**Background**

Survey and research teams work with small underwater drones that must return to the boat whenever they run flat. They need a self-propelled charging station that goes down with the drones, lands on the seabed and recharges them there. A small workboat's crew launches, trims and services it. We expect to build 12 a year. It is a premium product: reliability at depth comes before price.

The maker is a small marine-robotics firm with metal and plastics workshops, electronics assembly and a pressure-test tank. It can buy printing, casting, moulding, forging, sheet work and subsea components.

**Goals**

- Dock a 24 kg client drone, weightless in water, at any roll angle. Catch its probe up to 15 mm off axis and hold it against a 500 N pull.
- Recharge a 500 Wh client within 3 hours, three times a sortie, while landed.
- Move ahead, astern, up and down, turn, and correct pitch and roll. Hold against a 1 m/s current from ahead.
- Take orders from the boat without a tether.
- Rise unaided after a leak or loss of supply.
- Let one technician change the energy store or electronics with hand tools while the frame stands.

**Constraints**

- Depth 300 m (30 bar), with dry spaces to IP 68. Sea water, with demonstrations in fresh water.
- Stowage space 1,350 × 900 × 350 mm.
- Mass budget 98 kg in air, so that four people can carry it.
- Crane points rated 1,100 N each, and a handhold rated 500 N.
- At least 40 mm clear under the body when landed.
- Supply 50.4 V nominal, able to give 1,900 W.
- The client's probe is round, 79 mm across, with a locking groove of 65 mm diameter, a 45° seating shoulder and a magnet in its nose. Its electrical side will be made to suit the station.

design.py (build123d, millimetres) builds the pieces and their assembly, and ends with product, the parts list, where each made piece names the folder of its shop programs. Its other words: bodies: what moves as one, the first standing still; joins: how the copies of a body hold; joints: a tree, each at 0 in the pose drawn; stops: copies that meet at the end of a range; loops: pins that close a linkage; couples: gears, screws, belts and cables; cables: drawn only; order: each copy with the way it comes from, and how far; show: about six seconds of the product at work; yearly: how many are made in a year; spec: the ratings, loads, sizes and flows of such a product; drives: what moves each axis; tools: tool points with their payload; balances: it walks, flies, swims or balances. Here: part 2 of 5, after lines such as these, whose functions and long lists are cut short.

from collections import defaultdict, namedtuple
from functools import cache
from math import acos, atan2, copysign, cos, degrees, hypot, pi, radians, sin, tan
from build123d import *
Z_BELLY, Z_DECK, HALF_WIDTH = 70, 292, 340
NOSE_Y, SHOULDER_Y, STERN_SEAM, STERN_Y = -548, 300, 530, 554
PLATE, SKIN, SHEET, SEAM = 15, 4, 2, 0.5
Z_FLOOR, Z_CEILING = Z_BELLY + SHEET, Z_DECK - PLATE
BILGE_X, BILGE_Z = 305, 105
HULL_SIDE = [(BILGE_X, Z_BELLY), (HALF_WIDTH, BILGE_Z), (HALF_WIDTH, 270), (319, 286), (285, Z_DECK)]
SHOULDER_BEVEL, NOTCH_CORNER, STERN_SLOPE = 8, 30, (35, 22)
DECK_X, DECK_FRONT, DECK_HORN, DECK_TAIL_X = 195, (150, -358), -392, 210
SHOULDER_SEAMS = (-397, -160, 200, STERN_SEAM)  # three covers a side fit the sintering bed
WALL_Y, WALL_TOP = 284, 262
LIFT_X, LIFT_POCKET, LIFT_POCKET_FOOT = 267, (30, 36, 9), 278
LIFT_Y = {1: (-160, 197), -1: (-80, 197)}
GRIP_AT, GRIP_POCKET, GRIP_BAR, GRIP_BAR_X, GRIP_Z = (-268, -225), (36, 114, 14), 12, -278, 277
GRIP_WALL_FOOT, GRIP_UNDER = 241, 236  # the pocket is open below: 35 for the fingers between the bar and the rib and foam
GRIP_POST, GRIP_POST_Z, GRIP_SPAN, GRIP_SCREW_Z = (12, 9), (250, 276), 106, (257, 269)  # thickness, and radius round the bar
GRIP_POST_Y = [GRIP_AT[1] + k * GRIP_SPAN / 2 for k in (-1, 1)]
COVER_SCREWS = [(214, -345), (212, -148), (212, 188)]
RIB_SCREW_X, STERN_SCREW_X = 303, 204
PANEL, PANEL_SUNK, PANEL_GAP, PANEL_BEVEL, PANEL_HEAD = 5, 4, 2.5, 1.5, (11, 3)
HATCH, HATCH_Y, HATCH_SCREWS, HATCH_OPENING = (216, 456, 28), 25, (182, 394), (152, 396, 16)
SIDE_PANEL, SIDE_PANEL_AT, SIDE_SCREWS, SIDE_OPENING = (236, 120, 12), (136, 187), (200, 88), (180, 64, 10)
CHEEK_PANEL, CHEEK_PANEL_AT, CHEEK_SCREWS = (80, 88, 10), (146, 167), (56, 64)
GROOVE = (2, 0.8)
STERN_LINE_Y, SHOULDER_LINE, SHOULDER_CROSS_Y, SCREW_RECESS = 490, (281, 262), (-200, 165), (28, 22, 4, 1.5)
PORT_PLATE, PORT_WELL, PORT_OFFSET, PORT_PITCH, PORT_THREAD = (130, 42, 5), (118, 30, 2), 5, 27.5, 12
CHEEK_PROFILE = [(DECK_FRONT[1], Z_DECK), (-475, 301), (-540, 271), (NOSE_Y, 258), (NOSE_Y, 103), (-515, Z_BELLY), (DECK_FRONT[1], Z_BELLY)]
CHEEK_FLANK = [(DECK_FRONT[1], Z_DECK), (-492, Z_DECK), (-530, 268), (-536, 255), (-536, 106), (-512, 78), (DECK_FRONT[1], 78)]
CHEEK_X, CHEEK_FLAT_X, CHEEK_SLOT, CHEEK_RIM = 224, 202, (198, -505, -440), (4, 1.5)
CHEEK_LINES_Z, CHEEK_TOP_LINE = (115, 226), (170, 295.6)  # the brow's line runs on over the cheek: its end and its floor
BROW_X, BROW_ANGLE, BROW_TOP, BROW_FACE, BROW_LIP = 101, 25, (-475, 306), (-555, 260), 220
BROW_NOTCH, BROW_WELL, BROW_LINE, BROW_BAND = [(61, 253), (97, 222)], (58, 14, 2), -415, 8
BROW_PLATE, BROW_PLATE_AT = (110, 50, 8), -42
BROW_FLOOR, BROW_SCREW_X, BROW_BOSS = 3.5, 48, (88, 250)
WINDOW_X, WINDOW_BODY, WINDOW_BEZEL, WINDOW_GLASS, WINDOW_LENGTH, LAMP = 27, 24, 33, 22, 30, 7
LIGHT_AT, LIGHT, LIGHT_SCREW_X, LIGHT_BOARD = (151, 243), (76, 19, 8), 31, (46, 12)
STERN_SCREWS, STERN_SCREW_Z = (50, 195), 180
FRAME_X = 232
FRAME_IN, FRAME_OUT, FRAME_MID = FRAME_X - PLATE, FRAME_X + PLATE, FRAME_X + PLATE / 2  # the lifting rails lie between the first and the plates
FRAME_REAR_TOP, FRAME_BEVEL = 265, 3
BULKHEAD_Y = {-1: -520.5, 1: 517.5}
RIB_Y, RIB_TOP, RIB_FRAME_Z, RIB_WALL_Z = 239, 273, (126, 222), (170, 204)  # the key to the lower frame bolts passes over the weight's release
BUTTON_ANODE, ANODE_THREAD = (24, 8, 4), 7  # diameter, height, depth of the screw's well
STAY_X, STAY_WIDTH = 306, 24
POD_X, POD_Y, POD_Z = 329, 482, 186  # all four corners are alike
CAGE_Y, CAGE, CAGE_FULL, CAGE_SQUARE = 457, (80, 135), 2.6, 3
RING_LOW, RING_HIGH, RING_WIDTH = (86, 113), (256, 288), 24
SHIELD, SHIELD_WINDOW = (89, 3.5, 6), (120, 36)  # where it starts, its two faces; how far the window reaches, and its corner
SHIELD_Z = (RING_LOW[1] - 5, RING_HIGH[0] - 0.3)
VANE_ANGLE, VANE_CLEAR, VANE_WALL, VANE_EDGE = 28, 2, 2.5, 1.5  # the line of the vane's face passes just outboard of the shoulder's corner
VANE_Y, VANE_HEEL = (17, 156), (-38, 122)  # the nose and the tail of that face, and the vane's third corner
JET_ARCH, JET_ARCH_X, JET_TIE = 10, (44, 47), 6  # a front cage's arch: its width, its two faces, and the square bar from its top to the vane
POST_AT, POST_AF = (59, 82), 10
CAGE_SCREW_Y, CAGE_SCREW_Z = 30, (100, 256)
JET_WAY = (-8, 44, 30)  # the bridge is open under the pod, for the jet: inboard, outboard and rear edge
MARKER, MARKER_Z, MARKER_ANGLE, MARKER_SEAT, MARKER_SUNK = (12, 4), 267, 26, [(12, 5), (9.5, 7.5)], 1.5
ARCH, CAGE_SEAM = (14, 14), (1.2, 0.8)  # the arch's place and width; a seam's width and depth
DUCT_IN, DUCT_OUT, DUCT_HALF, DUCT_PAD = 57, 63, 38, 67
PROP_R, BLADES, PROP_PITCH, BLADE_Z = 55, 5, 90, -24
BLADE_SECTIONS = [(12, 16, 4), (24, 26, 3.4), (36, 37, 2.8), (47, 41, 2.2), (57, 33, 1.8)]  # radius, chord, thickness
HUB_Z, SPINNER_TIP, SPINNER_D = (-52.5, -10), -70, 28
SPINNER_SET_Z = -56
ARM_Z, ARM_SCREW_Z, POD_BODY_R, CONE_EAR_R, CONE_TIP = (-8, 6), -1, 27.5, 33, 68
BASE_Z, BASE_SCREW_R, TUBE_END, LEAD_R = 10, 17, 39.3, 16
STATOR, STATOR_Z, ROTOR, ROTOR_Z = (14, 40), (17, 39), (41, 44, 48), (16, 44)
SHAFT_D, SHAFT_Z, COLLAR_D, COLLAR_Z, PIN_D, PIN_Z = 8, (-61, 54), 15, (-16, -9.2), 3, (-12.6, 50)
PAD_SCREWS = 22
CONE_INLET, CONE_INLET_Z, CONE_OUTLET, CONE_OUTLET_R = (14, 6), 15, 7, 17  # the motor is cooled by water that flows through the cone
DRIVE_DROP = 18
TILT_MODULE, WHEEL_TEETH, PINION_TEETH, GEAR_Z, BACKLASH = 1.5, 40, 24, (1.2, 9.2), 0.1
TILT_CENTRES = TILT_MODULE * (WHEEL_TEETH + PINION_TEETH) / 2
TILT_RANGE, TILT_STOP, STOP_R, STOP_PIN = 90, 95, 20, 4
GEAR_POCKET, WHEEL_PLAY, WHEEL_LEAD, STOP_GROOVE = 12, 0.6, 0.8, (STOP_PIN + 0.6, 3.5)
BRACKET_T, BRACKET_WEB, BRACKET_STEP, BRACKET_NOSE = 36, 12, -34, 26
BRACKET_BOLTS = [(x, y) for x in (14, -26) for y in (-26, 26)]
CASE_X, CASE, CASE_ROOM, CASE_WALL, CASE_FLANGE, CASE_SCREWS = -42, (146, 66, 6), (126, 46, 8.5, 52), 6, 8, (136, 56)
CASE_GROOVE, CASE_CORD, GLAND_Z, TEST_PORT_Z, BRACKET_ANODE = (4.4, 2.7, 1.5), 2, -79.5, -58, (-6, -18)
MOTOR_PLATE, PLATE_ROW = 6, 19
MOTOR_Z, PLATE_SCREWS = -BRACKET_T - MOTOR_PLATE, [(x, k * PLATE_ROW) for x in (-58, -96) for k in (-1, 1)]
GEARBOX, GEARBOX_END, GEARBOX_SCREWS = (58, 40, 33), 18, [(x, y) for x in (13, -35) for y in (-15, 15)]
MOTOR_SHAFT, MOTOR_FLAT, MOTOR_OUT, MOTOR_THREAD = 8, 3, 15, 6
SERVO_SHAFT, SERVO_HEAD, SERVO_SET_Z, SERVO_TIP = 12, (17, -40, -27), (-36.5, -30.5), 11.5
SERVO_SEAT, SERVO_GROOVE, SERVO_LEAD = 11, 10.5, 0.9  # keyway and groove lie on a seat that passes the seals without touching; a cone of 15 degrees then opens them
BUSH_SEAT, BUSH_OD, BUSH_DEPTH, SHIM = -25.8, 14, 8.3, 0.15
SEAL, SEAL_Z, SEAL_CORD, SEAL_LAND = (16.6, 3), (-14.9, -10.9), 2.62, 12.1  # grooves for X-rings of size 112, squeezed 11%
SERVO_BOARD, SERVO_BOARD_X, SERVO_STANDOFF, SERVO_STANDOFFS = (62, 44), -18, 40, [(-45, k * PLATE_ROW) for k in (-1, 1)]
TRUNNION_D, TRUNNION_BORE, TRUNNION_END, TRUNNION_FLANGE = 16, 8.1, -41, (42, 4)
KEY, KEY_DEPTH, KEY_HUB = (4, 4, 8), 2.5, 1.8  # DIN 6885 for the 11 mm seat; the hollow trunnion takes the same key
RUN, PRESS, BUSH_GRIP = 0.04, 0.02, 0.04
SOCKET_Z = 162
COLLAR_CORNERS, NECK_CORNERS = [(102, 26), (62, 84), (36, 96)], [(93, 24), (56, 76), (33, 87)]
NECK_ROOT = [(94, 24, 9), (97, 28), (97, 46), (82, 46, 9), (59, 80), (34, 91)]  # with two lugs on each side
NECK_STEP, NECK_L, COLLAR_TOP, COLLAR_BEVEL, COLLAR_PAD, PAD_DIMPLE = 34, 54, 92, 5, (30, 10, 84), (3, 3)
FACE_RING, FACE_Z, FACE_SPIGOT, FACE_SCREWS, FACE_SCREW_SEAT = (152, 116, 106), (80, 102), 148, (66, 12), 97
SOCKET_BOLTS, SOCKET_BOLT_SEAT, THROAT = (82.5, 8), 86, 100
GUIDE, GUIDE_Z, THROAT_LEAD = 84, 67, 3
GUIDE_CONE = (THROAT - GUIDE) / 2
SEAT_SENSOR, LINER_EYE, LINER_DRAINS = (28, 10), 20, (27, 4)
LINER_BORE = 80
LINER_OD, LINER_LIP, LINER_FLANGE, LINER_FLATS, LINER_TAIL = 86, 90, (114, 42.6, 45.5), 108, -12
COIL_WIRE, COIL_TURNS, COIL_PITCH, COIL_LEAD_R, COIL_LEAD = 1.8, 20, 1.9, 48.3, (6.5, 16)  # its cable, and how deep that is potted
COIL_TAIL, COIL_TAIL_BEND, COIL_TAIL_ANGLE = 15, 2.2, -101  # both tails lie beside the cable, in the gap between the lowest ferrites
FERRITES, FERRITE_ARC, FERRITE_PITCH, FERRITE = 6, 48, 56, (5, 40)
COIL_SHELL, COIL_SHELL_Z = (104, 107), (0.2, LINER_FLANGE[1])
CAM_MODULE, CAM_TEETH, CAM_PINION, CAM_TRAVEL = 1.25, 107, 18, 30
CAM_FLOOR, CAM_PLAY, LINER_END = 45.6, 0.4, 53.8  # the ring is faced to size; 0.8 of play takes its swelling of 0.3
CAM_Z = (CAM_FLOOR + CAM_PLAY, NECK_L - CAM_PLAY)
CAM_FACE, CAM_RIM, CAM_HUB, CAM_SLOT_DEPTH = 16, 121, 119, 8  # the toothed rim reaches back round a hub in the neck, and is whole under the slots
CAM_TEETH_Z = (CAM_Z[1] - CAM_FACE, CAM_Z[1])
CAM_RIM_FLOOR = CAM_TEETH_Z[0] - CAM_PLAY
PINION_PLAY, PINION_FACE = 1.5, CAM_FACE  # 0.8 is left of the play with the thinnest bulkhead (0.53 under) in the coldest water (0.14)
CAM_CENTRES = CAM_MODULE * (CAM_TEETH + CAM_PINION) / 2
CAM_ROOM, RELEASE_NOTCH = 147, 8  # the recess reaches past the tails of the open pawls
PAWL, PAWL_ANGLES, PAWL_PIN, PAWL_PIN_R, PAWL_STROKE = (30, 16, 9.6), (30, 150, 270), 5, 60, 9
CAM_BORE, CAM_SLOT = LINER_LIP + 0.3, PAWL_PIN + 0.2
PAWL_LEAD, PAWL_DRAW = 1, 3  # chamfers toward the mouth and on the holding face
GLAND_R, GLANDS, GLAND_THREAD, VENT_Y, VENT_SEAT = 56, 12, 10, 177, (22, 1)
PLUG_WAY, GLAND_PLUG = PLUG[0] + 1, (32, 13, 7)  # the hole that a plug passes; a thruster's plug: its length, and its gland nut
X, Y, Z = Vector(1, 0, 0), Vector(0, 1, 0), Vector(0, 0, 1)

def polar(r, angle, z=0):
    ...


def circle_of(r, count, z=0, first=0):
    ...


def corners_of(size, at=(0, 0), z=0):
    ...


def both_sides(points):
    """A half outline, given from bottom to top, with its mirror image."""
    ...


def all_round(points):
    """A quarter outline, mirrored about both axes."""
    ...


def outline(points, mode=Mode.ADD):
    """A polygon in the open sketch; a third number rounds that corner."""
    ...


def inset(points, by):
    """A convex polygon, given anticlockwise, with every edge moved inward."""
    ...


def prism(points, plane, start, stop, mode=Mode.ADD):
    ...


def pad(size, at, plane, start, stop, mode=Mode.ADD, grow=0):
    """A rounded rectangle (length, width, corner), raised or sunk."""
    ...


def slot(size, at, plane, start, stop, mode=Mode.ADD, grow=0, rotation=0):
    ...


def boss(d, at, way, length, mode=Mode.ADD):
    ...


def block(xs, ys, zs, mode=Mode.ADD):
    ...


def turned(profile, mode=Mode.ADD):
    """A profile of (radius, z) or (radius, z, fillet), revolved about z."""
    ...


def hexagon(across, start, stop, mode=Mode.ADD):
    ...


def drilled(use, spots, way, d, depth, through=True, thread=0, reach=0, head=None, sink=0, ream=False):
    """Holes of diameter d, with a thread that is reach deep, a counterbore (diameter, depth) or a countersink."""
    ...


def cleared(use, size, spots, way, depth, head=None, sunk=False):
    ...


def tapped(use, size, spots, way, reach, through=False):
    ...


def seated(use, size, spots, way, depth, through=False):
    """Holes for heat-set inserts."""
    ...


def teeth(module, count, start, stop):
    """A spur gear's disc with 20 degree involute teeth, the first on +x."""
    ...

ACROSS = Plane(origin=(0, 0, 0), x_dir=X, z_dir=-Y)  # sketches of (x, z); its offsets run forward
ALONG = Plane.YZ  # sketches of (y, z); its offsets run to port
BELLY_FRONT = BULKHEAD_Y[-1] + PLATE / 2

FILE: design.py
def make_side_wall():
    """Drawn as (y, z); its inner face lies on z = 0."""
    floor = PLATE - PANEL_SUNK
    with BuildPart() as wall:
        block((SEAM - WALL_Y, WALL_Y - SEAM), (BILGE_Z, WALL_TOP), (0, PLATE))
        for end in (-1, 1):
            at = (end * SIDE_PANEL_AT[0], SIDE_PANEL_AT[1])
            pad(SIDE_PANEL, at, Plane.XY, floor, PLATE, Mode.SUBTRACT, PANEL_GAP)
            pad(SIDE_OPENING, at, Plane.XY, 0, PLATE, Mode.SUBTRACT)
            seated("panel screws", 5, corners_of(SIDE_SCREWS, at, floor), -Z, floor, through=True)
            cleared("rib screws", 5, [(end * RIB_Y, z, floor) for z in RIB_WALL_Z], -Z, floor, sunk=True)
    return wall.part


def make_panel(size, screws):
    with BuildPart() as panel:
        pad(size, (0, 0), Plane.XY, 0, PANEL)
        chamfer(panel.edges().group_by(Axis.Z)[-1], PANEL_BEVEL)
        cleared("fixing screws", 5, corners_of(screws, z=PANEL), -Z, PANEL, head=PANEL_HEAD)
    return panel.part


def make_hatch():
    return make_panel(HATCH, HATCH_SCREWS)


def make_side_panel():
    return make_panel(SIDE_PANEL, SIDE_SCREWS)


def make_cheek_panel():
    return make_panel(CHEEK_PANEL, CHEEK_SCREWS)


PORTS = [(k - 1.5) * PORT_PITCH for k in range(4)]
PORT_SUNK = 2


def make_service_panel():
    with BuildPart() as panel:
        add(make_side_panel())
        slot(PORT_PLATE, (PORT_OFFSET, 0), Plane.XY, PANEL - PORT_SUNK, PANEL, Mode.SUBTRACT, 0.3)
        drilled("connectors", [(PORT_OFFSET + x, 0, PANEL - PORT_SUNK) for x in PORTS], -Z, PORT_THREAD + 0.5, PANEL - PORT_SUNK)
    return panel.part


def make_port_plate():
    thick = PORT_PLATE[2]
    with BuildPart() as plate:
        slot(PORT_PLATE, (0, 0), Plane.XY, 0, thick)
        chamfer(plate.edges().group_by(Axis.Z)[-1], PANEL_BEVEL)
        slot(PORT_WELL, (0, 0), Plane.XY, thick - PORT_WELL[2], thick, Mode.SUBTRACT)
        drilled("connectors", [(x, 0, thick - PORT_WELL[2]) for x in PORTS], -Z, PORT_THREAD + 0.5, thick - PORT_WELL[2])
    return plate.part


# ================================================================ sculpted covers, drawn where they sit
def notch_outline(end, dx, dy, dc):
    """The corner that a cage stands in, with its inner wall, end wall and corner facet moved into the hull."""
    x, y, corner = FRAME_OUT - dx, SHOULDER_Y - dy, FRAME_OUT + SHOULDER_Y + NOTCH_CORNER - dc
    return [(x, end * 600), (x, end * (corner - x)), (corner - y, end * y), (400, end * y), (400, end * 600)]


@cache
def hull_side(wall):
    """The port side of the hull from nose to stern, less a wall."""
    section, mitre = inset(both_sides(HULL_SIDE), wall), wall * 1.4
    with BuildPart() as body:
        for y, bevel in ((wall - SHOULDER_Y, 1), (wall + SHOULDER_BEVEL - SHOULDER_Y, 0), (SHOULDER_Y - SHOULDER_BEVEL - wall, 0), (SHOULDER_Y - wall, 1)):
            with BuildSketch(ACROSS.offset(y)):
                outline(inset(section, bevel * SHOULDER_BEVEL))
        loft(ruled=True)
        block((0, FRAME_OUT + NOTCH_CORNER), (NOSE_Y, STERN_Y), (Z_BELLY + wall, Z_DECK - wall))
        for end, (dx, drop), dy, dc in ((-1, (SHOULDER_BEVEL, SHOULDER_BEVEL), SHOULDER_BEVEL, 11), (1, STERN_SLOPE, SHOULDER_BEVEL, 32)):
            for z, k in ((0, 0), (Z_DECK - drop - wall, 0), (Z_DECK - wall, 1)):
                with BuildSketch(Plane.XY.offset(z)):
                    outline(notch_outline(end, wall + k * dx, wall + k * dy, mitre + k * dc))
            loft(ruled=True, mode=Mode.SUBTRACT)
        split(bisect_by=ALONG.offset(DECK_X - wall))
    return body.part


@cache
def shoulder_skin(side):
    """All three covers of one side in one, drawn to port."""
    with BuildPart() as skin:
        add(hull_side(0))
        add(hull_side(SKIN), mode=Mode.SUBTRACT)
        block((0, 400), (-WALL_Y, WALL_Y), (0, WALL_TOP), Mode.SUBTRACT)
        pockets = [(LIFT_POCKET, (LIFT_X, y), LIFT_POCKET_FOOT) for y in LIFT_Y[side]]
        if side < 0:
            pockets.append((GRIP_POCKET, (-GRIP_AT[0], GRIP_AT[1]), GRIP_WALL_FOOT))
        for size, at, foot in pockets:
            pad(size, at, Plane.XY, foot, Z_DECK - 2, grow=2.5)
            pad(size, at, Plane.XY, foot, Z_DECK, Mode.SUBTRACT)
        for y in GRIP_POST_Y * (side < 0):
            block((FRAME_OUT, -GRIP_BAR_X + GRIP_POST[1] + 2), (y - GRIP_POST[0] / 2 - 1, y + GRIP_POST[0] / 2 + 1), (GRIP_WALL_FOOT, GRIP_Z + GRIP_POST[1] + 1), Mode.SUBTRACT)
        slot((2 * SHOULDER_LINE[1], GROOVE[0]), (SHOULDER_LINE[0], 0), Plane.XY, Z_DECK - GROOVE[1], Z_DECK, Mode.SUBTRACT, rotation=90)
        with BuildPart(mode=Mode.PRIVATE) as lines:
            for y in SHOULDER_CROSS_Y:
                block((HULL_SIDE[-1][0] + 5, 400), (y - GROOVE[0] / 2, y + GROOVE[0] / 2), (WALL_TOP, Z_DECK))
            add(hull_side(GROOVE[1]), mode=Mode.SUBTRACT)
        add(lines.part, mode=Mode.SUBTRACT)
        edge, crown = (Vector(x, 0, z) for x, z in HULL_SIDE[-2:])
        slope = Plane(crown + (edge - crown) * (RIB_SCREW_X - crown.X) / (edge.X - crown.X), x_dir=Y, z_dir=(edge - crown).cross(Y))
        for end in (-1, 1):
            boss(18, (RIB_SCREW_X, end * RIB_Y, RIB_TOP), Z, 13)
            pad(SCREW_RECESS[:3], (end * RIB_Y, 0), slope, -SCREW_RECESS[3], 1, Mode.SUBTRACT)
            cleared("rib screw", 5, [(RIB_SCREW_X, end * RIB_Y, Z_DECK)], -Z, Z_DECK - RIB_TOP, head=(13, 8))
        cleared("deck screws", 5, [(x, y, Z_DECK) for x, y in [*COVER_SCREWS, (STERN_SCREW_X, BULKHEAD_Y[1])]], -Z, SKIN, sunk=True)
        block((0, FRAME_OUT), (NOSE_Y, STERN_Y), (0, FRAME_REAR_TOP + 0.3), Mode.SUBTRACT)
        block((0, FRAME_OUT), (NOSE_Y, WALL_Y + 2), (0, Z_CEILING + 0.3), Mode.SUBTRACT)
        block((0, FRAME_OUT), (NOSE_Y, SHOULDER_SEAMS[0] + 5), (0, Z_CEILING + 3), Mode.SUBTRACT)
        block((0, DECK_TAIL_X + SEAM), (NOSE_Y, STERN_Y), (0, Z_DECK - SKIN), Mode.SUBTRACT)
    return skin.part


def make_shoulder(side, part):
    """The front (0), middle (1) or rear (2) cover."""
    with BuildPart() as cover:
        add(shoulder_skin(side))
        block((0, 400), (SHOULDER_SEAMS[part] + SEAM / 2, SHOULDER_SEAMS[part + 1] - SEAM / 2), (0, 400), Mode.INTERSECT)
        if side < 0:
            mirror(about=Plane.YZ, mode=Mode.REPLACE)
    return cover.part


@cache
def nose_body(wall):
    with BuildPart() as body:
        ConvexPolyhedron([(side * x, y, z) for side in (-1, 1) for x, profile in ((CHEEK_FLAT_X, CHEEK_PROFILE), (CHEEK_X, CHEEK_FLANK)) for y, z in profile])
        if wall:
            offset(amount=-wall, kind=Kind.INTERSECTION)
    return body.part


NOSE = ACROSS.offset(-NOSE_Y)
BULKHEAD_FACE = BULKHEAD_Y[-1] - PLATE / 2


def make_cheek(side):
    behind, vent = NOSE_Y - BULKHEAD_FACE, ((80, CHEEK_SLOT[2] - CHEEK_SLOT[1], 8), (CHEEK_SLOT[0] + 40, sum(CHEEK_SLOT[1:]) / 2), Plane.XY)
    with BuildPart() as cheek:
        add(nose_body(0))
        add(nose_body(SKIN), mode=Mode.SUBTRACT)
        pad(*vent, Z_CEILING + 3, 320, Mode.SUBTRACT, CHEEK_RIM[0])
        with BuildPart():
            pad(*vent, Z_CEILING + 3, 320, grow=CHEEK_RIM[0] + 2)
            add(nose_body(CHEEK_RIM[1]), mode=Mode.INTERSECT)
        block((0, 300), (BULKHEAD_FACE - 0.5, 0), (104.5, 251), Mode.SUBTRACT)
        block((0, 300), (BELLY_FRONT - SEAM, 0), (0, 108), Mode.SUBTRACT)
        block((0, 300), (BELLY_FRONT, 0), (0, Z_CEILING + 3), Mode.SUBTRACT)
        block((CHEEK_X - 5, FRAME_X - 1), (CHEEK_SLOT[2], SHOULDER_SEAMS[0]), (Z_CEILING + 3, Z_DECK))
        pad(*vent, 260, 320, Mode.SUBTRACT)
        prism([(0, DECK_FRONT[1] - SKIN - 1), (DECK_FRONT[0], DECK_FRONT[1] - SKIN - 1), (DECK_X, SHOULDER_SEAMS[0]), (300, SHOULDER_SEAMS[0]), (300, 0), (0, 0)], Plane.XY, 0, 320, Mode.SUBTRACT)
        pad(CHEEK_PANEL, CHEEK_PANEL_AT, NOSE, -1, -PANEL_SUNK - 3, grow=PANEL_GAP + 3)
        slot(LIGHT, LIGHT_AT, NOSE, -1, behind + 2, grow=4)
        for at in corners_of(CHEEK_SCREWS, CHEEK_PANEL_AT):
            boss(14, (at.X, NOSE_Y + 2, at.Y), Y, -behind - 2)
        pad(CHEEK_PANEL, CHEEK_PANEL_AT, NOSE, 0, -PANEL_SUNK, Mode.SUBTRACT, PANEL_GAP)
        slot(LIGHT, LIGHT_AT, NOSE, 0, -LIGHT[2], Mode.SUBTRACT, 1.5)
        for z in CHEEK_LINES_Z:
            block((0, 300), (NOSE_Y, NOSE_Y + GROOVE[1]), (z, z + 1.5), Mode.SUBTRACT)
        block((0, CHEEK_TOP_LINE[0]), (BROW_LINE - 1, BROW_LINE + 1), (CHEEK_TOP_LINE[1], 310), Mode.SUBTRACT)
        cleared("panel screws", 5, [(p.X, NOSE_Y + PANEL_SUNK, p.Y) for p in corners_of(CHEEK_SCREWS, CHEEK_PANEL_AT)], Y, -behind)
        drilled("light screws", [(LIGHT_AT[0] + k * LIGHT_SCREW_X, NOSE_Y + LIGHT[2], LIGHT_AT[1]) for k in (-1, 1)], Y, 2.3, 11)
        drilled("light cable", [(LIGHT_AT[0], NOSE_Y + LIGHT[2], LIGHT_AT[1])], Y, PLUG_WAY, 11)
        neck = [(x + 1, SOCKET_Z - z - 0.5, *corner) for x, z, *corner in reversed(NECK_ROOT[2:-1])]
        prism([(-300, 0), (neck[0][0], 0), *neck, (neck[-1][0], BROW_LIP - SEAM), (BROW_X + SEAM, BROW_LIP - SEAM), (BROW_X + SEAM, 320), (-300, 320)], ACROSS, 0, 600, Mode.SUBTRACT)
        if side < 0:
            mirror(about=Plane.YZ, mode=Mode.REPLACE)
    return cheek.part


BROW = Plane(origin=(0, *BROW_TOP), x_dir=X, z_dir=(0, -sin(radians(BROW_ANGLE)), cos(radians(BROW_ANGLE))))
BROW_SEAT = -BROW_WELL[2] - BROW_PLATE[2]


def brow_profile(lower):
    knee = BROW.from_local_coords((0, -78, -lower))
    return [(DECK_FRONT[1] - SEAM, Z_DECK - lower / 3), (BROW_TOP[0], BROW_TOP[1] - lower), (knee.Y, knee.Z), (BROW_FACE[0] + lower, BROW_FACE[1] - lower / 3), (BROW_FACE[0] + lower, BROW_LIP), (DECK_FRONT[1] - SEAM, BROW_LIP)]


def make_brow():
    half, start, sunk = BROW_WELL
    with BuildPart() as brow:
        ConvexPolyhedron([(side * x, y, z) for side in (-1, 1) for x, lower in ((BROW_X - 5, 0), (BROW_X, 4)) for y, z in brow_profile(lower)])
        prism([(0, Z_DECK - 6), (-380, Z_DECK - 6), (-474, 297), (-537, 268), (NOSE_Y + SKIN, 257), (NOSE_Y + SKIN, 0), (0, 0)], ALONG, -BROW_X, BROW_X, Mode.SUBTRACT)
        pad((*BROW_PLATE[:2], 6), (0, BROW_PLATE_AT), BROW, -4, BROW_SEAT - BROW_FLOOR, grow=3)
        for side in (-1, 1):
            boss(14, (side * BROW_BOSS[0], NOSE_Y + 2, BROW_BOSS[1]), Y, BULKHEAD_FACE - NOSE_Y - 2)
        pad((2 * half, 100, 6), (0, -start - 50), BROW, -sunk, 10, Mode.SUBTRACT)
        prism([*brow_profile(sunk)[2:5], (BROW_FACE[0] - 5, BROW_LIP), (BROW_FACE[0] - 5, BROW_TOP[1])], ALONG, -half, half, Mode.SUBTRACT)
        slot((2 * BROW_X - 16, GROOVE[0]), (0, -BROW_BAND), BROW, -GROOVE[1], 0, Mode.SUBTRACT)
        pad((*BROW_PLATE[:2], 6), (0, BROW_PLATE_AT), BROW, BROW_SEAT, 0, Mode.SUBTRACT, 0.4)
        pad((2 * WINDOW_X + 28, 28, 12), (0, BROW_PLATE_AT), BROW, BROW_SEAT - 4, 0, Mode.SUBTRACT)
        prism(both_sides([(BROW_NOTCH[1][0], 0), *reversed(BROW_NOTCH)]), ACROSS, 500, 600, Mode.SUBTRACT)
        block((-BROW_X, BROW_X), (BROW_LINE - 1, BROW_LINE + 1), (297.8, 310), Mode.SUBTRACT)
        cleared("plate screws", 3, [BROW.from_local_coords((side * BROW_SCREW_X, BROW_PLATE_AT, BROW_SEAT)) for side in (-1, 1)], -BROW.z_dir, BROW_FLOOR + 0.5)
        drilled("bulkhead screws", [(side * BROW_BOSS[0], BULKHEAD_FACE, BROW_BOSS[1]) for side in (-1, 1)], -Y, 3.8, 19, through=False)
    return brow.part


def make_brow_plate():
    """Plastic, so that it keeps the camera's aluminium from the modem's steel."""
    thick = BROW_PLATE[2]
    with BuildPart() as plate:
        pad((*BROW_PLATE[:2], 6), (0, 0), Plane.XY, 0, thick)
        for side in (-1, 1):
            boss(WINDOW_BEZEL + 1, (side * WINDOW_X, 0, thick), -Z, 2, Mode.SUBTRACT)
        drilled("camera and modem", [(side * WINDOW_X, 0, thick - 2) for side in (-1, 1)], -Z, WINDOW_BODY - 1.5, thick - 2, thread=WINDOW_BODY, reach=thick - 2)
        drilled("status lamp", [(0, 0, thick)], -Z, LAMP + 0.1, thick)
        tapped("brow screws", 3, [(side * BROW_SCREW_X, 0, 0) for side in (-1, 1)], Z, 5.5)
    return plate.part


def make_light_lens():
    """The LED board is potted in the pocket at its back."""
    with BuildPart() as lens:
        slot(LIGHT, (0, 0), Plane.XY, 0, LIGHT[2])
        chamfer(lens.edges().group_by(Axis.Z)[-1], 1)
        pad((*LIGHT_BOARD, 3), (0, 0), Plane.XY, 0, 5, Mode.SUBTRACT, 0.15)
        drilled("fixing screws", [(k * LIGHT_SCREW_X, 0, LIGHT[2]) for k in (-1, 1)], -Z, 3.2, LIGHT[2], head=(6.5, 3))
    return lens.part

def make_stern_cover(side):
    section = both_sides([(FRAME_OUT, Z_BELLY), (FRAME_OUT, Z_DECK - STERN_SLOPE[1]), (FRAME_OUT - STERN_SLOPE[0], Z_DECK)])
    reach = STERN_Y - BULKHEAD_Y[1] - PLATE / 2
    with BuildPart() as cover:
        for wall, mode in ((0, Mode.ADD), (SKIN, Mode.SUBTRACT)):
            for y, by in ((STERN_SEAM + SEAM, 0), (STERN_Y - 11 - wall / 2, 4), (STERN_Y - wall, 18 - wall / 2)):
                with BuildSketch(ACROSS.offset(-y)):
                    outline(inset(section, by + wall))
            loft(ruled=True, mode=mode)
        split(bisect_by=ALONG.offset(SEAM / 2))
        for x in STERN_SCREWS:
            boss(18, (x, STERN_Y, STERN_SCREW_Z), -Y, reach)
        cleared("fixing screws", 5, [(x, STERN_Y, STERN_SCREW_Z) for x in STERN_SCREWS], -Y, reach, head=(11, reach - 17))
        for z in (115, 135, 225, 245):
            slot((90, 8), (sum(STERN_SCREWS) / 2, z), ACROSS, -STERN_Y, SKIN - STERN_Y, Mode.SUBTRACT)
        if side < 0:
            mirror(about=Plane.YZ, mode=Mode.REPLACE)
    return cover.part


# ================================================================ cages: +y is the hull end, -x is inboard
def oval_point(angle, by, hull_end):
    c, s = cos(radians(angle)), sin(radians(angle))
    n = hull_end if s > 0 else CAGE_FULL
    r = (abs(c) ** n + abs(s) ** n) ** (-1 / n)
    return Vector((CAGE[0] - by) * r * c, (CAGE[1] - by) * r * s)


def oval(levels, hull_end=CAGE_FULL, mode=Mode.ADD):
    """The cage's outline lofted through levels of (z, inset)."""
    wires = [Wire([Edge.make_spline([oval_point(7.5 + 15 * k, by, hull_end) + Z * z for k in range(24)], periodic=True, parameters=list(range(25)))]) for z, by in levels]
    loft([Face(wire) for wire in wires], ruled=True, mode=mode)


def ring_seam(levels, plane, half, at=0, ends=(-1, 1)):
    """A seam down the outer wall of a ring and over its top, in a plane where the ring is 2 x half wide."""
    (width, depth), low, high = CAGE_SEAM, levels[0][0], levels[-1][0]
    floor = [(half - by - depth * (z < high), min(z, high - depth)) for z, by in levels]
    for k in ends:
        prism([(k * x, z) for x, z in [(half + 1, low), *floor, (half - RING_WIDTH, high - depth), (half - RING_WIDTH, high + 1), (half + 1, high + 1)]], plane, at - width / 2, at + width / 2, Mode.SUBTRACT)


def frame_pad(z, low, high):
    reach = POD_X - FRAME_OUT
    block((-reach, 18 - reach), (-CAGE_SCREW_Y - 11, CAGE_SCREW_Y + 11), (low, high))
    seated("frame screws", 6, [(-reach, k * CAGE_SCREW_Y, z) for k in (-1, 1)], X, 13)


def marker_places(end):
    """Two reflectors on the forward end of each upper ring."""
    places = []
    for k in (-1, 1):
        angle = end * 90 + k * MARKER_ANGLE * (1 if end < 0 else 1.4)
        way = (oval_point(angle + 1, 0, CAGE_FULL) - oval_point(angle - 1, 0, CAGE_FULL)).cross(Z).normalized()
        places.append((oval_point(angle, 0, CAGE_FULL) + Z * MARKER_Z, way))
    return places


def make_upper_ring(side, end):
    low, high = RING_HIGH
    levels = [(low, 2), (low + 2, 0), (high - 10, 0), (high, 9)]
    shape, span = CAGE_SQUARE if end < 0 else CAGE_FULL, CAGE[0] - RING_WIDTH + 5
    with BuildPart() as ring:
        oval(levels, shape)
        oval([(low - 1, RING_WIDTH), (high - 2, RING_WIDTH), (high + 1, RING_WIDTH - 3)], shape, Mode.SUBTRACT)
        ring_seam(levels, ALONG, CAGE[1])
        for k in (-1, 1):
            ring_seam(levels, ACROSS, CAGE[0], end * ARCH[0] + k * (ARCH[1] / 2 + CAGE_SEAM[0]))
        for y, width, top, under in ((-end * ARCH[0], ARCH[1], (high - 4, high + 7), (low + 8, high - 12)), (end * 28, 7, (low + 14, high - 7), (low + 4, high - 15))):
            with BuildSketch(ACROSS.offset(-y)):
                with BuildLine():
                    for foot, crown in (top, under):
                        ThreePointArc((-span, foot), (0, crown), (span, foot))
                    for k in (-1, 1):
                        Line((k * span, top[0]), (k * span, under[0]))
                make_face()
            extrude(amount=width / 2, both=True)
        frame_pad(CAGE_SCREW_Z[1], CAGE_SCREW_Z[1] - 8, FRAME_REAR_TOP)
        seated("posts", 5, corners_of((2 * POST_AT[0], 2 * POST_AT[1]), z=low), Z, 12)
        for at, way in marker_places(end):
            prism(all_round(MARKER_SEAT), Plane(at, x_dir=Z.cross(way), z_dir=way), -MARKER_SUNK, 2, Mode.SUBTRACT)
            boss(MARKER[0] + 0.3, at - way * (MARKER[1] - 1), way, 8, Mode.SUBTRACT)
        if side * end > 0:
            mirror(about=Plane.YZ, mode=Mode.REPLACE)
    return ring.part


def side_window(reach):
    pad((2 * reach, POST_L - 6, SHIELD_WINDOW[1]), (0, RING_LOW[1] + POST_L / 2), ALONG, -100, 100, Mode.SUBTRACT)


def shield():
    """Closes the hull end of a rear cage, whose jet leaves by the other end."""
    seam = [(POD_Z + k * CAGE_SEAM[0], SHIELD[1] + (k == 0) * CAGE_SEAM[1]) for k in (-1, 0, 1)]
    oval([(SHIELD_Z[0], SHIELD[1]), *seam, (SHIELD_Z[1], SHIELD[1])])
    oval([(SHIELD_Z[0] - 1, SHIELD[2]), (RING_HIGH[0], SHIELD[2])], mode=Mode.SUBTRACT)
    side_window(SHIELD_WINDOW[0])
    block((-100, 100), (-200, SHIELD[0]), (0, 300), Mode.SUBTRACT)


def on_vane(y):
    return HALF_WIDTH - POD_X + VANE_CLEAR - (CAGE_Y - SHOULDER_Y + SHOULDER_BEVEL - y) * tan(radians(VANE_ANGLE)), y


def jet_vane():
    """The hull end of a front cage is open: its arch stands edge-on in the jet, and a hollow vane, which drains at both ends, leads the jet past the shoulder."""
    (foot, top), back, corners = SHIELD_Z, SHIELD_WINDOW[0], [*map(on_vane, VANE_Y), VANE_HEEL]
    with BuildPart(mode=Mode.PRIVATE) as vane:
        block(JET_ARCH_X, (SHIELD[0], back), SHIELD_Z)
        side_window(back - JET_ARCH)
        block((on_vane(back - JET_TIE)[0] - 1, JET_ARCH_X[1]), (back - JET_TIE, back), (top - JET_TIE, top))
        for points, mode in ((corners, Mode.ADD), (inset(corners, VANE_WALL), Mode.SUBTRACT)):
            prism([(*corner, VANE_EDGE) for corner in points], Plane.XY, foot, top, mode)
    return vane.part


def make_lower_ring(hand, end):
    """With the vane or the shield at the hull end, and the bridge under the pod."""
    low, high = RING_LOW
    levels = [(low, 6), (low + 6, 0), (high - 3, 0), (high, 3)]
    with BuildPart() as ring:
        if end > 0:
            shield()
        oval(levels)
        ring_seam(levels, ALONG, CAGE[1], ends=[-1])
        oval([(low - 1, RING_WIDTH - 2), (high - 2, RING_WIDTH - 2), (high + 1, RING_WIDTH - 5)], mode=Mode.SUBTRACT)
        prism([(-22, low), (38, low), (38, low + 12), (26, high - 4), (-14, high - 4), (-22, low + 16)], ALONG, -62, 62)
        prism([(JET_WAY[0], -30), (JET_WAY[1], -30), (JET_WAY[1], JET_WAY[2], 10), (JET_WAY[0], JET_WAY[2], 10)], Plane.XY, low, high, Mode.SUBTRACT)
        if end < 0:
            add(jet_vane())
        frame_pad(CAGE_SCREW_Z[0], low + 5, high - 4)
        cleared("post screws", 5, corners_of((2 * POST_AT[0], 2 * POST_AT[1]), z=low), Z, high - low, head=(9.5, 15))
        cleared("stay bolt", 6, [(STAY_X - POD_X, 0, high - 4)], -Z, high - low - 4, head=(16, 11))
        if hand < 0:
            mirror(about=Plane.YZ, mode=Mode.REPLACE)
    return ring.part


POST_L, POST_STUD = RING_HIGH[0] - RING_LOW[1], 10


def make_post():
    """Its insert and screw are of its own alloy, and both threads are closed with sealant: it meets no other metal."""
    with BuildPart() as post:
        hexagon(POST_AF, 0, POST_L)
        turned([(0, POST_L), (1.9, POST_L), (1.9, POST_L + 2), (2.5, POST_L + 2), (2.5, POST_L + POST_STUD - 0.6), (1.9, POST_L + POST_STUD), (0, POST_L + POST_STUD)])
        tapped("ring screw", 5, [(0, 0, 0)], Z, 14)
    return post.part


# ================================================================ thruster
ARM_WAYS = (Y, -X, -Y)


def make_duct():
    with BuildPart() as duct:
        turned([(DUCT_IN, -28, 20), (60, -DUCT_HALF, 0.9), (DUCT_OUT, -35, 4), (DUCT_OUT, 1), (DUCT_OUT - 1, 2), (DUCT_OUT - 1, 4), (DUCT_OUT, 5), (DUCT_OUT, 24, 40), (60, DUCT_HALF, 0.8), (DUCT_IN, DUCT_HALF, 0.8)])
        pad((38, 38, 8), (0, 0), ALONG, DUCT_IN + 1, DUCT_PAD)
        for way, size in zip(ARM_WAYS, ((44, 20), (26, 13), (44, 20))):
            slot(size, (0, 0), Plane((0, 0, 0), x_dir=Z, z_dir=way), DUCT_IN + 1, DUCT_PAD)
            drilled("arm screws", [way * DUCT_PAD + Z * ARM_SCREW_Z], -way, 3.9, 12, head=(8, 4))
        drilled("trunnion spigot", [X * DUCT_PAD], -X, TRUNNION_BORE, 12, head=(14.3, 3.3))
        drilled("way in for the drive pin", [X * DUCT_PAD + Z * PIN_Z[0]], -X, PIN_D + 1, 12)
        drilled("trunnion screws", [(DUCT_PAD, p.X, p.Y) for p in corners_of((PAD_SCREWS, PAD_SCREWS))], -X, 2.8, 13)
    return duct.part


def make_motor_base():
    """Hub with four arms; the motor's lead runs through the inboard one."""
    with BuildPart() as base:
        for way, thick in zip((X, *ARM_WAYS), (12, 9, 9, 9)):
            pad((ARM_Z[1] - ARM_Z[0], thick, 3.5), (sum(ARM_Z) / 2, 0), Plane((0, 0, 0), x_dir=Z, z_dir=way), 10, DUCT_OUT)
        Cylinder(DUCT_IN - 0.15, 40, mode=Mode.INTERSECT)
        turned([(8.15, -8), (9, -9), (17, -9), (POD_BODY_R, -1, 6), (POD_BODY_R, ARM_Z[1]), (POD_BODY_R - 2.3, ARM_Z[1]), (POD_BODY_R - 2.3, BASE_Z - 0.6), (POD_BODY_R - 2.9, BASE_Z), (8.15, BASE_Z)])
        with BuildLine(Plane.XZ) as way_out:
            FilletPolyline((DUCT_OUT, 0), (LEAD_R, 0), (LEAD_R, 20), radius=16.5)
        with BuildSketch(ALONG.offset(DUCT_OUT)):
            Circle(3.4)
        sweep(path=way_out.line, mode=Mode.SUBTRACT)
        for way in ARM_WAYS:
            drilled("duct screws", [way * DUCT_IN + Z * ARM_SCREW_Z], -way, 2.8, 12, through=False)
        drilled("bearing tube screws", [(0, k * BASE_SCREW_R, BASE_Z) for k in (-1, 1)], -Z, 2.3, 11, through=False)
        drilled("tail cone screws", [(0, k * CONE_EAR_R, ARM_Z[1]) for k in (-1, 1)], -Z, 2.3, 10, through=False)
    return base.part


def make_tail_cone():
    with BuildPart() as cone:
        for k in (-1, 1):
            slot((18, 9), (0, k * (CONE_EAR_R - 4.5)), Plane.XY, ARM_Z[1], ARM_Z[1] + 5, rotation=90)
        for r, tip, mode in ((POD_BODY_R, CONE_TIP, Mode.ADD), (POD_BODY_R - 2, CONE_TIP - 2, Mode.SUBTRACT)):
            turned([(0, ARM_Z[1]), (r, ARM_Z[1]), (r, 52, 10), (9, tip, 8), (0, tip)], mode)
        drilled("flood hole", [(0, 0, CONE_TIP)], -Z, 6, 3)
        for at in circle_of(CONE_OUTLET_R, 4, CONE_TIP, 45):
            way = Vector(at.X, at.Y).normalized()
            slot(CONE_INLET, (0, 0), Plane(Z * CONE_INLET_Z, x_dir=Z.cross(way), z_dir=way), POD_BODY_R - 5, POD_BODY_R + 1, Mode.SUBTRACT)
            boss(CONE_OUTLET, at, -Z, 20, Mode.SUBTRACT)
        drilled("fixing screws", [(0, k * CONE_EAR_R, ARM_Z[1] + 5) for k in (-1, 1)], -Z, 3.3, 5)
    return cone.part


def make_propeller(hand):
    with BuildPart() as propeller:
        with BuildPart(mode=Mode.PRIVATE) as blade:
            for r, chord, thick in BLADE_SECTIONS:
                with BuildSketch(ALONG.offset(r)):
                    with Locations((0, BLADE_Z)):
                        Ellipse(chord / 2, thick / 2, rotation=degrees(atan2(PROP_PITCH, 2 * pi * r)))
            loft()
            Cylinder(PROP_R, 100, mode=Mode.INTERSECT)
        turned([(0, HUB_Z[0]), (SPINNER_D / 2, HUB_Z[0]), (SPINNER_D / 2, -38), (17, HUB_Z[1]), (0, HUB_Z[1])])
        with PolarLocations(0, BLADES):
            add(blade.part)
        drilled("shaft and collar", [(0, 0, HUB_Z[1])], -Z, SHAFT_D + 0.3, HUB_Z[1] - HUB_Z[0], head=(COLLAR_D + 0.5, HUB_Z[1] - COLLAR_Z[0]))
        block((-12.5, 12.5), (-PIN_D / 2 - 0.15, PIN_D / 2 + 0.15), (PIN_Z[0] - 2, HUB_Z[1]), Mode.SUBTRACT)
        if hand < 0:
            mirror(about=Plane.XZ, mode=Mode.REPLACE)
    return propeller.part


SPINNER = [(0, SPINNER_TIP), (3, SPINNER_TIP), (SPINNER_D / 2, -63.5, 9), (SPINNER_D / 2, HUB_Z[0]), (0, HUB_Z[0])]


def make_spinner():
    """The propeller's nut; a set screw locks it, as the thruster runs both ways."""
    with BuildPart() as spinner:
        turned(SPINNER)
        tapped("shaft", 6, [(0, 0, HUB_Z[0])], -Z, 10.5)
        tapped("set screw", 4, [(0, -SPINNER_D / 2, SPINNER_SET_Z)], Y, 12, through=True)
    return spinner.part


def make_bearing_tube():
    """Stainless, like its screws and the rotor, as no anode reaches the pod."""
    front, flange, seat = ARM_Z[0], BASE_Z + 3, STATOR[0] / 2 - 0.025
    with BuildPart() as tube:
        turned([(5.3, front), (7.5, front), (8, front + 0.5), (8, BASE_Z), (22, BASE_Z), (22, flange), (9, flange), (9, STATOR_Z[0]), (seat, STATOR_Z[0]),
                (seat, TUBE_END - 0.4), (seat - 0.4, TUBE_END), (5.3, TUBE_END), (5, TUBE_END - 0.3), (5, front + 0.3)])
        drilled("base screws", [(0, k * BASE_SCREW_R, flange) for k in (-1, 1)], -Z, 3.2, 3)
        drilled("motor lead", [(LEAD_R + 0.5, 0, flange)], -Z, 8, 3)
    return tube.part


def make_rotor_cap():
    """Stainless, as its face bears the thrust ahead on the rear bush."""
    face, spigot, rim = TUBE_END + 1.2, ROTOR[1] / 2 - 0.03, ROTOR_Z[1]
    with BuildPart() as cap:
        turned([(SHAFT_D / 2, face), (spigot - 0.5, face), (spigot, face + 0.5), (spigot, rim), (ROTOR[2] / 2, rim), (ROTOR[2] / 2, rim + 1.5), (ROTOR[2] / 2 - 0.5, rim + 2),
                (8, rim + 2), (8, SHAFT_Z[1] - 0.5), (7.5, SHAFT_Z[1]), (SHAFT_D / 2, SHAFT_Z[1])])
        drilled("flood holes", circle_of(15, 4, rim + 2, 45), -Z, 6, rim + 2 - face)
        drilled("cross pin", [(8, 0, PIN_Z[1])], -X, PIN_D, 16, ream=True)
    return cap.part


def make_propeller_shaft():
    (tip, tail), r, shoulder = SHAFT_Z, (SHAFT_D - RUN) / 2, HUB_Z[0] + 3
    with BuildPart() as shaft:
        turned([(0, tip), (2.3, tip), (3, tip + 0.7), (3, shoulder - 2), (2.3, shoulder - 2), (2.3, shoulder), (r - 0.4, shoulder), (r, shoulder + 0.4), (r, tail - 0.5), (r - 0.5, tail), (0, tail)])
        drilled("cross pins", [(SHAFT_D / 2, 0, z) for z in PIN_Z], -X, PIN_D - PRESS, SHAFT_D, ream=True)
    return shaft.part


def make_shaft_collar():
    (front, back), r = COLLAR_Z, COLLAR_D / 2
    with BuildPart() as collar:
        turned([(SHAFT_D / 2, front), (r - 0.4, front), (r, front + 0.4), (r, back), (SHAFT_D / 2, back)])
        drilled("drive pin", [(r, 0, PIN_Z[0])], -X, PIN_D, COLLAR_D, ream=True)
    return collar.part


# ================================================================ tilt drive and servo
TRUNNION_PAD = POD_X - DUCT_PAD - FRAME_X
TRUNNION_CLIP = -BRACKET_T - 1.2
KEY_Z = sum(GEAR_Z) / 2


def keyway(d):
    slot((KEY[2], KEY[0]), (0, KEY_Z), ALONG, d / 2 - KEY_DEPTH, d, Mode.SUBTRACT, rotation=90)


def make_trunnion():
    """Hollow, for the motor's cable; z = 0 is the frame plate's inner face, and the key points down."""
    r, (flange, thick), face = (TRUNNION_D - RUN) / 2, TRUNNION_FLANGE, TRUNNION_PAD
    with BuildPart() as trunnion:
        turned([(TRUNNION_BORE / 2, TRUNNION_END), (r - 0.8, TRUNNION_END), (r, TRUNNION_END + 0.8), (r, TRUNNION_CLIP - 1.1), (7.6, TRUNNION_CLIP - 1.1), (7.6, TRUNNION_CLIP), (r, TRUNNION_CLIP),
                (r, GEAR_Z[1]), (10.5, GEAR_Z[1]), (10.5, face - thick), (flange / 2, face - thick), (flange / 2, face), (7, face), (7, face + 2.5), (6.5, face + 3), (TRUNNION_BORE / 2, face + 3)])
        keyway(TRUNNION_D)
        drilled("duct screws", corners_of((PAD_SCREWS, PAD_SCREWS), z=face), -Z, 3.8, thick)
    return trunnion.part


def make_keyed_gear(count, bore):
    with BuildPart() as gear:
        teeth(TILT_MODULE, count, *GEAR_Z)
        boss(bore, (0, 0, GEAR_Z[0]), Z, GEAR_Z[1] - GEAR_Z[0], Mode.SUBTRACT)
        block((0, bore / 2 + KEY_HUB), (-KEY[0] / 2, KEY[0] / 2), GEAR_Z, Mode.SUBTRACT)
    return gear.part


def make_tilt_pinion():
    return make_keyed_gear(PINION_TEETH, SERVO_SEAT)


def make_tilt_wheel():
    """One stop pin hole serves two corners, the other their mirror images."""
    with BuildPart() as wheel:
        add(make_keyed_gear(WHEEL_TEETH, TRUNNION_D))
        turned([(0, GEAR_Z[1]), (TRUNNION_D / 2 + WHEEL_LEAD, GEAR_Z[1]), (TRUNNION_D / 2 - 1, GEAR_Z[1] - WHEEL_LEAD - 1), (0, GEAR_Z[1] - WHEEL_LEAD - 1)], Mode.SUBTRACT)
        drilled("stop pin", [polar(STOP_R, k * (90 - DRIVE_DROP), GEAR_Z[1]) for k in (-1, 1)], -Z, STOP_PIN - PRESS, GEAR_Z[1] - GEAR_Z[0], ream=True)
    return wheel.part


def make_bracket(trunnion):
    """Closes a servo's case and carries its shaft; at a corner it carries the pod's trunnion too."""
    with BuildPart() as bracket:
        with BuildSketch(Plane.XY.offset(-BRACKET_T)):
            with Locations((CASE_X, 0)):
                RectangleRounded(*CASE)
            if trunnion:
                near, touch = CASE_X + CASE[0] / 2, polar(BRACKET_NOSE, 70) + X * TILT_CENTRES
                outline([(0, -CASE[1] / 2), (near + 7, -CASE[1] / 2), (touch.X, -touch.Y), (touch.X, touch.Y), (near + 7, CASE[1] / 2), (0, CASE[1] / 2)])
                with Locations((TILT_CENTRES, 0)):
                    Circle(BRACKET_NOSE)
        extrude(amount=BRACKET_T)
        block((BRACKET_STEP, -200), (-50, 50), (BRACKET_WEB - BRACKET_T, 0), Mode.SUBTRACT)
        boss(21, (0, 0, -BRACKET_T), Z, BUSH_SEAT + BRACKET_T, Mode.SUBTRACT)
        drilled("lands of the seals", [(0, 0, 0)], -Z, SEAL_LAND, -BUSH_SEAT, ream=True)
        for z, way in ((0, -Z), (BUSH_SEAT, Z)):
            boss(BUSH_OD, (0, 0, z), way, BUSH_DEPTH, Mode.SUBTRACT)
        for z in SEAL_Z:
            boss(SEAL[0], (0, 0, z - SEAL[1] / 2), Z, SEAL[1], Mode.SUBTRACT)
        if trunnion:
            drilled("trunnion bushes", [(TILT_CENTRES, 0, 0)], -Z, TRUNNION_D + 2, BRACKET_T, ream=True)
            with BuildSketch():
                SlotArc(Edge.make_three_point_arc(*[polar(STOP_R, 180 + k * TILT_STOP) + X * TILT_CENTRES for k in (-1, 0, 1)]), STOP_GROOVE[0])
            extrude(amount=-STOP_GROOVE[1], mode=Mode.SUBTRACT)
        tapped("frame bolts", 6, [(x, y, 0) for x, y in BRACKET_BOLTS], -Z, 14)
        tapped("motor plate screws", 3, [(x, y, -BRACKET_T) for x, y in PLATE_SCREWS], Z, 7)
        tapped("case screws", 4, corners_of(CASE_SCREWS, (CASE_X, 0), -BRACKET_T), Z, 9)
        for k in (-1, 1):
            tapped("anode", 4, [(BRACKET_ANODE[0], k * CASE[1] / 2, BRACKET_ANODE[1])], -Y * k, ANODE_THREAD)
    return bracket.part


def make_motor_plate():
    """Takes the gearbox's screws inside the seal, and fits the case's mouth to prop its walls against 30 bar."""
    with BuildPart() as plate:
        pad(CASE_ROOM[:3], (CASE_X, 0), Plane.XY, MOTOR_Z, -BRACKET_T, grow=-0.06)
        chamfer(plate.edges().group_by(Axis.Z)[0], 0.5)
        drilled("shaft's head", [(0, 0, -BRACKET_T)], -Z, SERVO_HEAD[0] + 2, MOTOR_PLATE)
        cleared("gearbox screws", 4, [(x, y, -BRACKET_T) for x, y in GEARBOX_SCREWS], -Z, MOTOR_PLATE, sunk=True)
        cleared("bracket screws", 3, [(x, y, -BRACKET_T) for x, y in PLATE_SCREWS], -Z, MOTOR_PLATE)
        tapped("standoffs", 3, [(x, y, -BRACKET_T) for x, y in SERVO_STANDOFFS], -Z, MOTOR_PLATE, through=True)
    return plate.part


CASE_END = CASE_X - CASE[0] / 2


def make_servo_case():
    rim, room, at = -BRACKET_T, CASE_ROOM[:3], (CASE_X, 0)
    (middle, width, deep), near, half = CASE_GROOVE, CASE_X + room[0] / 2 + CASE_WALL, room[1] / 2 + CASE_WALL
    with BuildPart() as case:
        pad(CASE, at, Plane.XY, rim, rim - CASE_FLANGE)
        walls = [(CASE_END, -half, 20), (near, -half, room[2] + CASE_WALL), (near, half, room[2] + CASE_WALL), (CASE_END, half, 20)]
        prism(walls, Plane.XY, rim, rim - CASE_ROOM[3] - CASE_WALL)
        pad(room, at, Plane.XY, rim, rim - deep, Mode.SUBTRACT, middle + width / 2)
        pad(room, at, Plane.XY, rim, rim - deep, grow=middle - width / 2)
        pad(room, at, Plane.XY, rim, rim - CASE_ROOM[3], Mode.SUBTRACT)
        cleared("bracket screws", 4, corners_of(CASE_SCREWS, at, rim), -Z, CASE_FLANGE)
        tapped("penetrator and vacuum test port", GLAND_THREAD, [(CASE_END, 0, z) for z in (GLAND_Z, TEST_PORT_Z)], X, (CASE[0] - room[0]) / 2, through=True)
    return case.part


def make_servo_shaft():
    r, seat, (head, back, front), clip = (SERVO_SHAFT - RUN) / 2, (SERVO_SEAT - RUN) / 2, SERVO_HEAD, GEAR_Z[1] - 0.05
    with BuildPart() as shaft:
        turned([(0, back), (head / 2, back), (head / 2, front), (r, front), (r, -SERVO_LEAD), (seat, SERVO_LEAD), (seat, clip), (SERVO_GROOVE / 2, clip), (SERVO_GROOVE / 2, clip + 1.1),
                (seat, clip + 1.1), (seat, SERVO_TIP - 0.5), (seat - 0.5, SERVO_TIP), (0, SERVO_TIP)])
        drilled("motor shaft", [(0, 0, back)], Z, MOTOR_SHAFT + RUN, 14, through=False, ream=True)
        keyway(SERVO_SEAT)
        tapped("set screws", 4, [(head / 2, 0, z) for z in SERVO_SET_Z], -X, 5.5, through=True)
    return shaft.part


LATCH_TEETH_Z = tuple(PLATE + NECK_L - PINION_PLAY - z for z in (PINION_FACE, 0))
LATCH_SET_Z = KEY_Z + 2.7  # the shear screw's point sits in the end of the keyway, and so holds the shaft against the sea's pressure


def make_latch_pinion():
    """Reaches from the servo's shaft to the cam ring; the neck is its outer bearing.
    Hand release: a 5 mm key through the collar turns the screw in its end clockwise, which shears the bronze screw at 8 N m and winds the latch open."""
    r, back, waist = CAM_MODULE * (CAM_PINION + 2) / 2, GEAR_Z[0], LATCH_TEETH_Z[0] - 14
    with BuildPart() as pinion:
        turned([(0, back), (r, back), (r, waist), (7.5, waist), (7.5, LATCH_TEETH_Z[0]), (0, LATCH_TEETH_Z[0])])
        teeth(CAM_MODULE, CAM_PINION, *LATCH_TEETH_Z)
        drilled("servo shaft", [(0, 0, back)], Z, SERVO_SEAT, 12, through=False, ream=True)
        tapped("release screw", 6, [(0, 0, LATCH_TEETH_Z[1])], -Z, 11.5)
        tapped("set screw", 4, [(r, 0, LATCH_SET_Z)], -X, 7.5, through=True)
    return pinion.part


# ================================================================ docking socket
def make_neck():
    with BuildPart() as neck:
        prism(all_round(NECK_ROOT), Plane.XY, 0, NECK_STEP)
        prism(all_round(NECK_CORNERS), Plane.XY, NECK_STEP, NECK_L)
        for d, floor in ((CAM_ROOM, CAM_FLOOR), (COIL_SHELL[1] + 0.4, 0)):
            boss(d, (0, 0, floor), Z, NECK_L, Mode.SUBTRACT)
        turned([(CAM_HUB / 2, CAM_RIM_FLOOR), (CAM_ROOM / 2, CAM_RIM_FLOOR), (CAM_ROOM / 2, NECK_L), (CAM_HUB / 2, NECK_L)], Mode.SUBTRACT)
        with BuildSketch(Plane.XY.offset(LINER_FLANGE[1])):
            Circle(LINER_FLANGE[0] / 2 + 0.1)
            Rectangle(2 * LINER_FLANGE[0], LINER_FLATS + 0.2, mode=Mode.INTERSECT)
        extrude(amount=NECK_L, mode=Mode.SUBTRACT)
        boss(CAM_MODULE * (CAM_PINION + 2) + 0.25, (CAM_CENTRES, 0, 0), Z, NECK_L, Mode.SUBTRACT)
        cleared("socket bolts", 6, circle_of(*SOCKET_BOLTS, NECK_L, 22.5), -Z, NECK_L)
    return neck.part


def make_collar():
    low, high = (Vector(p) for p in COLLAR_CORNERS[:2])
    along = (high - low).normalized()
    out, middle = along.cross(Z), low + (high - low) * 0.66
    width, height, top = COLLAR_PAD
    with BuildPart() as collar:
        prism(all_round(COLLAR_CORNERS), Plane.XY, NECK_L, COLLAR_TOP)
        chamfer(collar.edges().group_by(Axis.Z)[-1], COLLAR_BEVEL)
        hump = [(-8 - width / 2, -3), (-8 - width / 2, 0), (-width / 2, 0, 5.5), (3 - width / 2, height, 3), (width / 2 - 3, height, 3), (width / 2, 0, 5.5), (8 + width / 2, 0), (8 + width / 2, -3)]
        prism([(*tuple(middle + along * p[0] + out * p[1])[:2], *p[2:]) for p in hump], Plane.XY, NECK_L, top)
        boss(FACE_SPIGOT + 0.2, (0, 0, FACE_Z[0]), Z, 20, Mode.SUBTRACT)
        turned([(0, NECK_L), (GUIDE / 2, NECK_L), (GUIDE / 2, GUIDE_Z), (THROAT / 2, GUIDE_Z + GUIDE_CONE), (THROAT / 2, FACE_Z[0] - THROAT_LEAD), (THROAT / 2 + THROAT_LEAD, FACE_Z[0]), (0, FACE_Z[0])], Mode.SUBTRACT)
        slot((10 + RELEASE_NOTCH, RELEASE_NOTCH), (CAM_CENTRES - 5, 0), Plane.XY, FACE_Z[0], COLLAR_TOP, Mode.SUBTRACT)
        cleared("hand release", 6, [(CAM_CENTRES, 0, NECK_L)], Z, FACE_Z[0] - NECK_L, head=(11, 7))
        for k, at in enumerate(circle_of(SOCKET_BOLTS[0] + 15, SOCKET_BOLTS[1], first=22.5)):
            slot((41.5, 11.5), at, Plane.XY, SOCKET_BOLT_SEAT, COLLAR_TOP, Mode.SUBTRACT, rotation=22.5 + 45 * k)
        for angle in PAWL_ANGLES:
            guide = Plane((0, 0, NECK_L), x_dir=polar(1, angle), z_dir=Z)
            pad((40, PAWL[1] + 0.3, 3.5), (GUIDE / 2 + PAWL[0] - 20, 0), guide, 0, PAWL[2] + 0.4, Mode.SUBTRACT)
        cleared("socket bolts", 6, circle_of(*SOCKET_BOLTS, SOCKET_BOLT_SEAT, 22.5), -Z, SOCKET_BOLT_SEAT - NECK_L)
        tapped("face ring screws", 4, circle_of(*FACE_SCREWS, FACE_Z[0]), -Z, 9.2)
        drilled("dimple in the pad", [middle + out * height + Z * (NECK_L + top) / 2], -out, *PAD_DIMPLE, through=False)
    return collar.part


def make_face_ring():
    (outside, mouth, throat), (back, front), step = FACE_RING, FACE_Z, COLLAR_TOP + 0.3
    with BuildPart() as ring:
        turned([(throat / 2, back), (FACE_SPIGOT / 2 - 0.5, back), (FACE_SPIGOT / 2, back + 0.5), (FACE_SPIGOT / 2, step), (outside / 2, step), (outside / 2, front - 1), (outside / 2 - 1, front), (mouth / 2, front)])
        for angle in range(0, 360, 45):
            pad((20, 16, 3.5), (46.5, 0), Plane((0, 0, 0), x_dir=polar(1, angle), z_dir=Z), back + 4, front, Mode.SUBTRACT)
        boss(RELEASE_NOTCH, (CAM_CENTRES, 0, back), Z, front - back, Mode.SUBTRACT)
        cleared("collar screws", 4, circle_of(*FACE_SCREWS, front), -Z, front - back, head=(8, front - FACE_SCREW_SEAT))
    return ring.part


def make_liner():
    bore, (flange, back, front), lip = LINER_BORE / 2, LINER_FLANGE, LINER_END
    with BuildPart() as liner:
        turned([(LINER_EYE / 2, LINER_TAIL), (LINER_OD / 2 - 1, LINER_TAIL), (LINER_OD / 2, LINER_TAIL + 1), (LINER_OD / 2, back), (flange / 2, back), (flange / 2, front), (LINER_LIP / 2, front),
                (LINER_LIP / 2, lip - 0.5), (LINER_LIP / 2 - 0.5, lip), (bore + 2.5, lip), (bore, lip - 6), (bore, LINER_TAIL + 3), (LINER_EYE / 2, LINER_TAIL + 3)])
        drilled("drains", circle_of(*LINER_DRAINS, LINER_TAIL, 45), Z, 8, 3)
        for k in (-1, 1):
            block((-flange, flange), (k * LINER_FLATS / 2, k * flange), (back, front), Mode.SUBTRACT)
    return liner.part


def cam_slot(angle):
    """Both ends of a pawl pin's path in the cam ring: latch open, latch shut."""
    return polar(PAWL_PIN_R, angle), polar(PAWL_PIN_R - PAWL_STROKE, angle + CAM_TRAVEL)

def make_cam_ring():
    with BuildPart() as ring:
        teeth(CAM_MODULE, CAM_TEETH, *CAM_TEETH_Z)
        boss(CAM_RIM, (0, 0, CAM_Z[0]), -Z, CAM_FACE, Mode.SUBTRACT)
        boss(CAM_BORE, (0, 0, CAM_Z[0]), Z, 10, Mode.SUBTRACT)
        with BuildSketch(Plane.XY.offset(CAM_Z[1])):
            for a, b in map(cam_slot, PAWL_ANGLES):
                SlotCenterPoint((a + b) / 2, b, CAM_SLOT)
        extrude(amount=-CAM_SLOT_DEPTH, mode=Mode.SUBTRACT)
    return ring.part


def make_pawl():
    """Its tip lies on x = 0; z = 0 is the holding face, whose chamfer draws home a probe that is up to 3 short."""
    length, width, thick = PAWL
    with BuildPart() as pawl:
        prism([(0, -width / 2), (length, -width / 2, 4), (length, width / 2, 4), (0, width / 2)], Plane.XY, 0, thick)
        for edge, lead in ((-1, PAWL_LEAD), (0, PAWL_DRAW)):
            chamfer(pawl.faces().sort_by(Axis.X)[0].edges().sort_by(Axis.Z)[edge], lead)
        drilled("cam pin", [(PAWL_PIN_R - GUIDE / 2, 0, thick)], -Z, PAWL_PIN - PRESS, thick, ream=True)
    return pawl.part


COIL_L, COIL_R = COIL_TURNS * COIL_PITCH + COIL_WIRE, LINER_OD / 2 + 0.1
COIL_Z, FERRITE_R = LINER_FLANGE[1] - COIL_L, COIL_R + COIL_WIRE + 0.05
COIL_PLANE = Plane((0, 0, COIL_Z), x_dir=polar(1, COIL_TAIL_ANGLE), z_dir=Z)
FERRITE_PLANES = [Plane((0, 0, LINER_FLANGE[1] - FERRITE[1]), x_dir=polar(1, 90 + FERRITE_PITCH * (k - (FERRITES - 1) / 2) - FERRITE_ARC / 2), z_dir=Z) for k in range(FERRITES)]
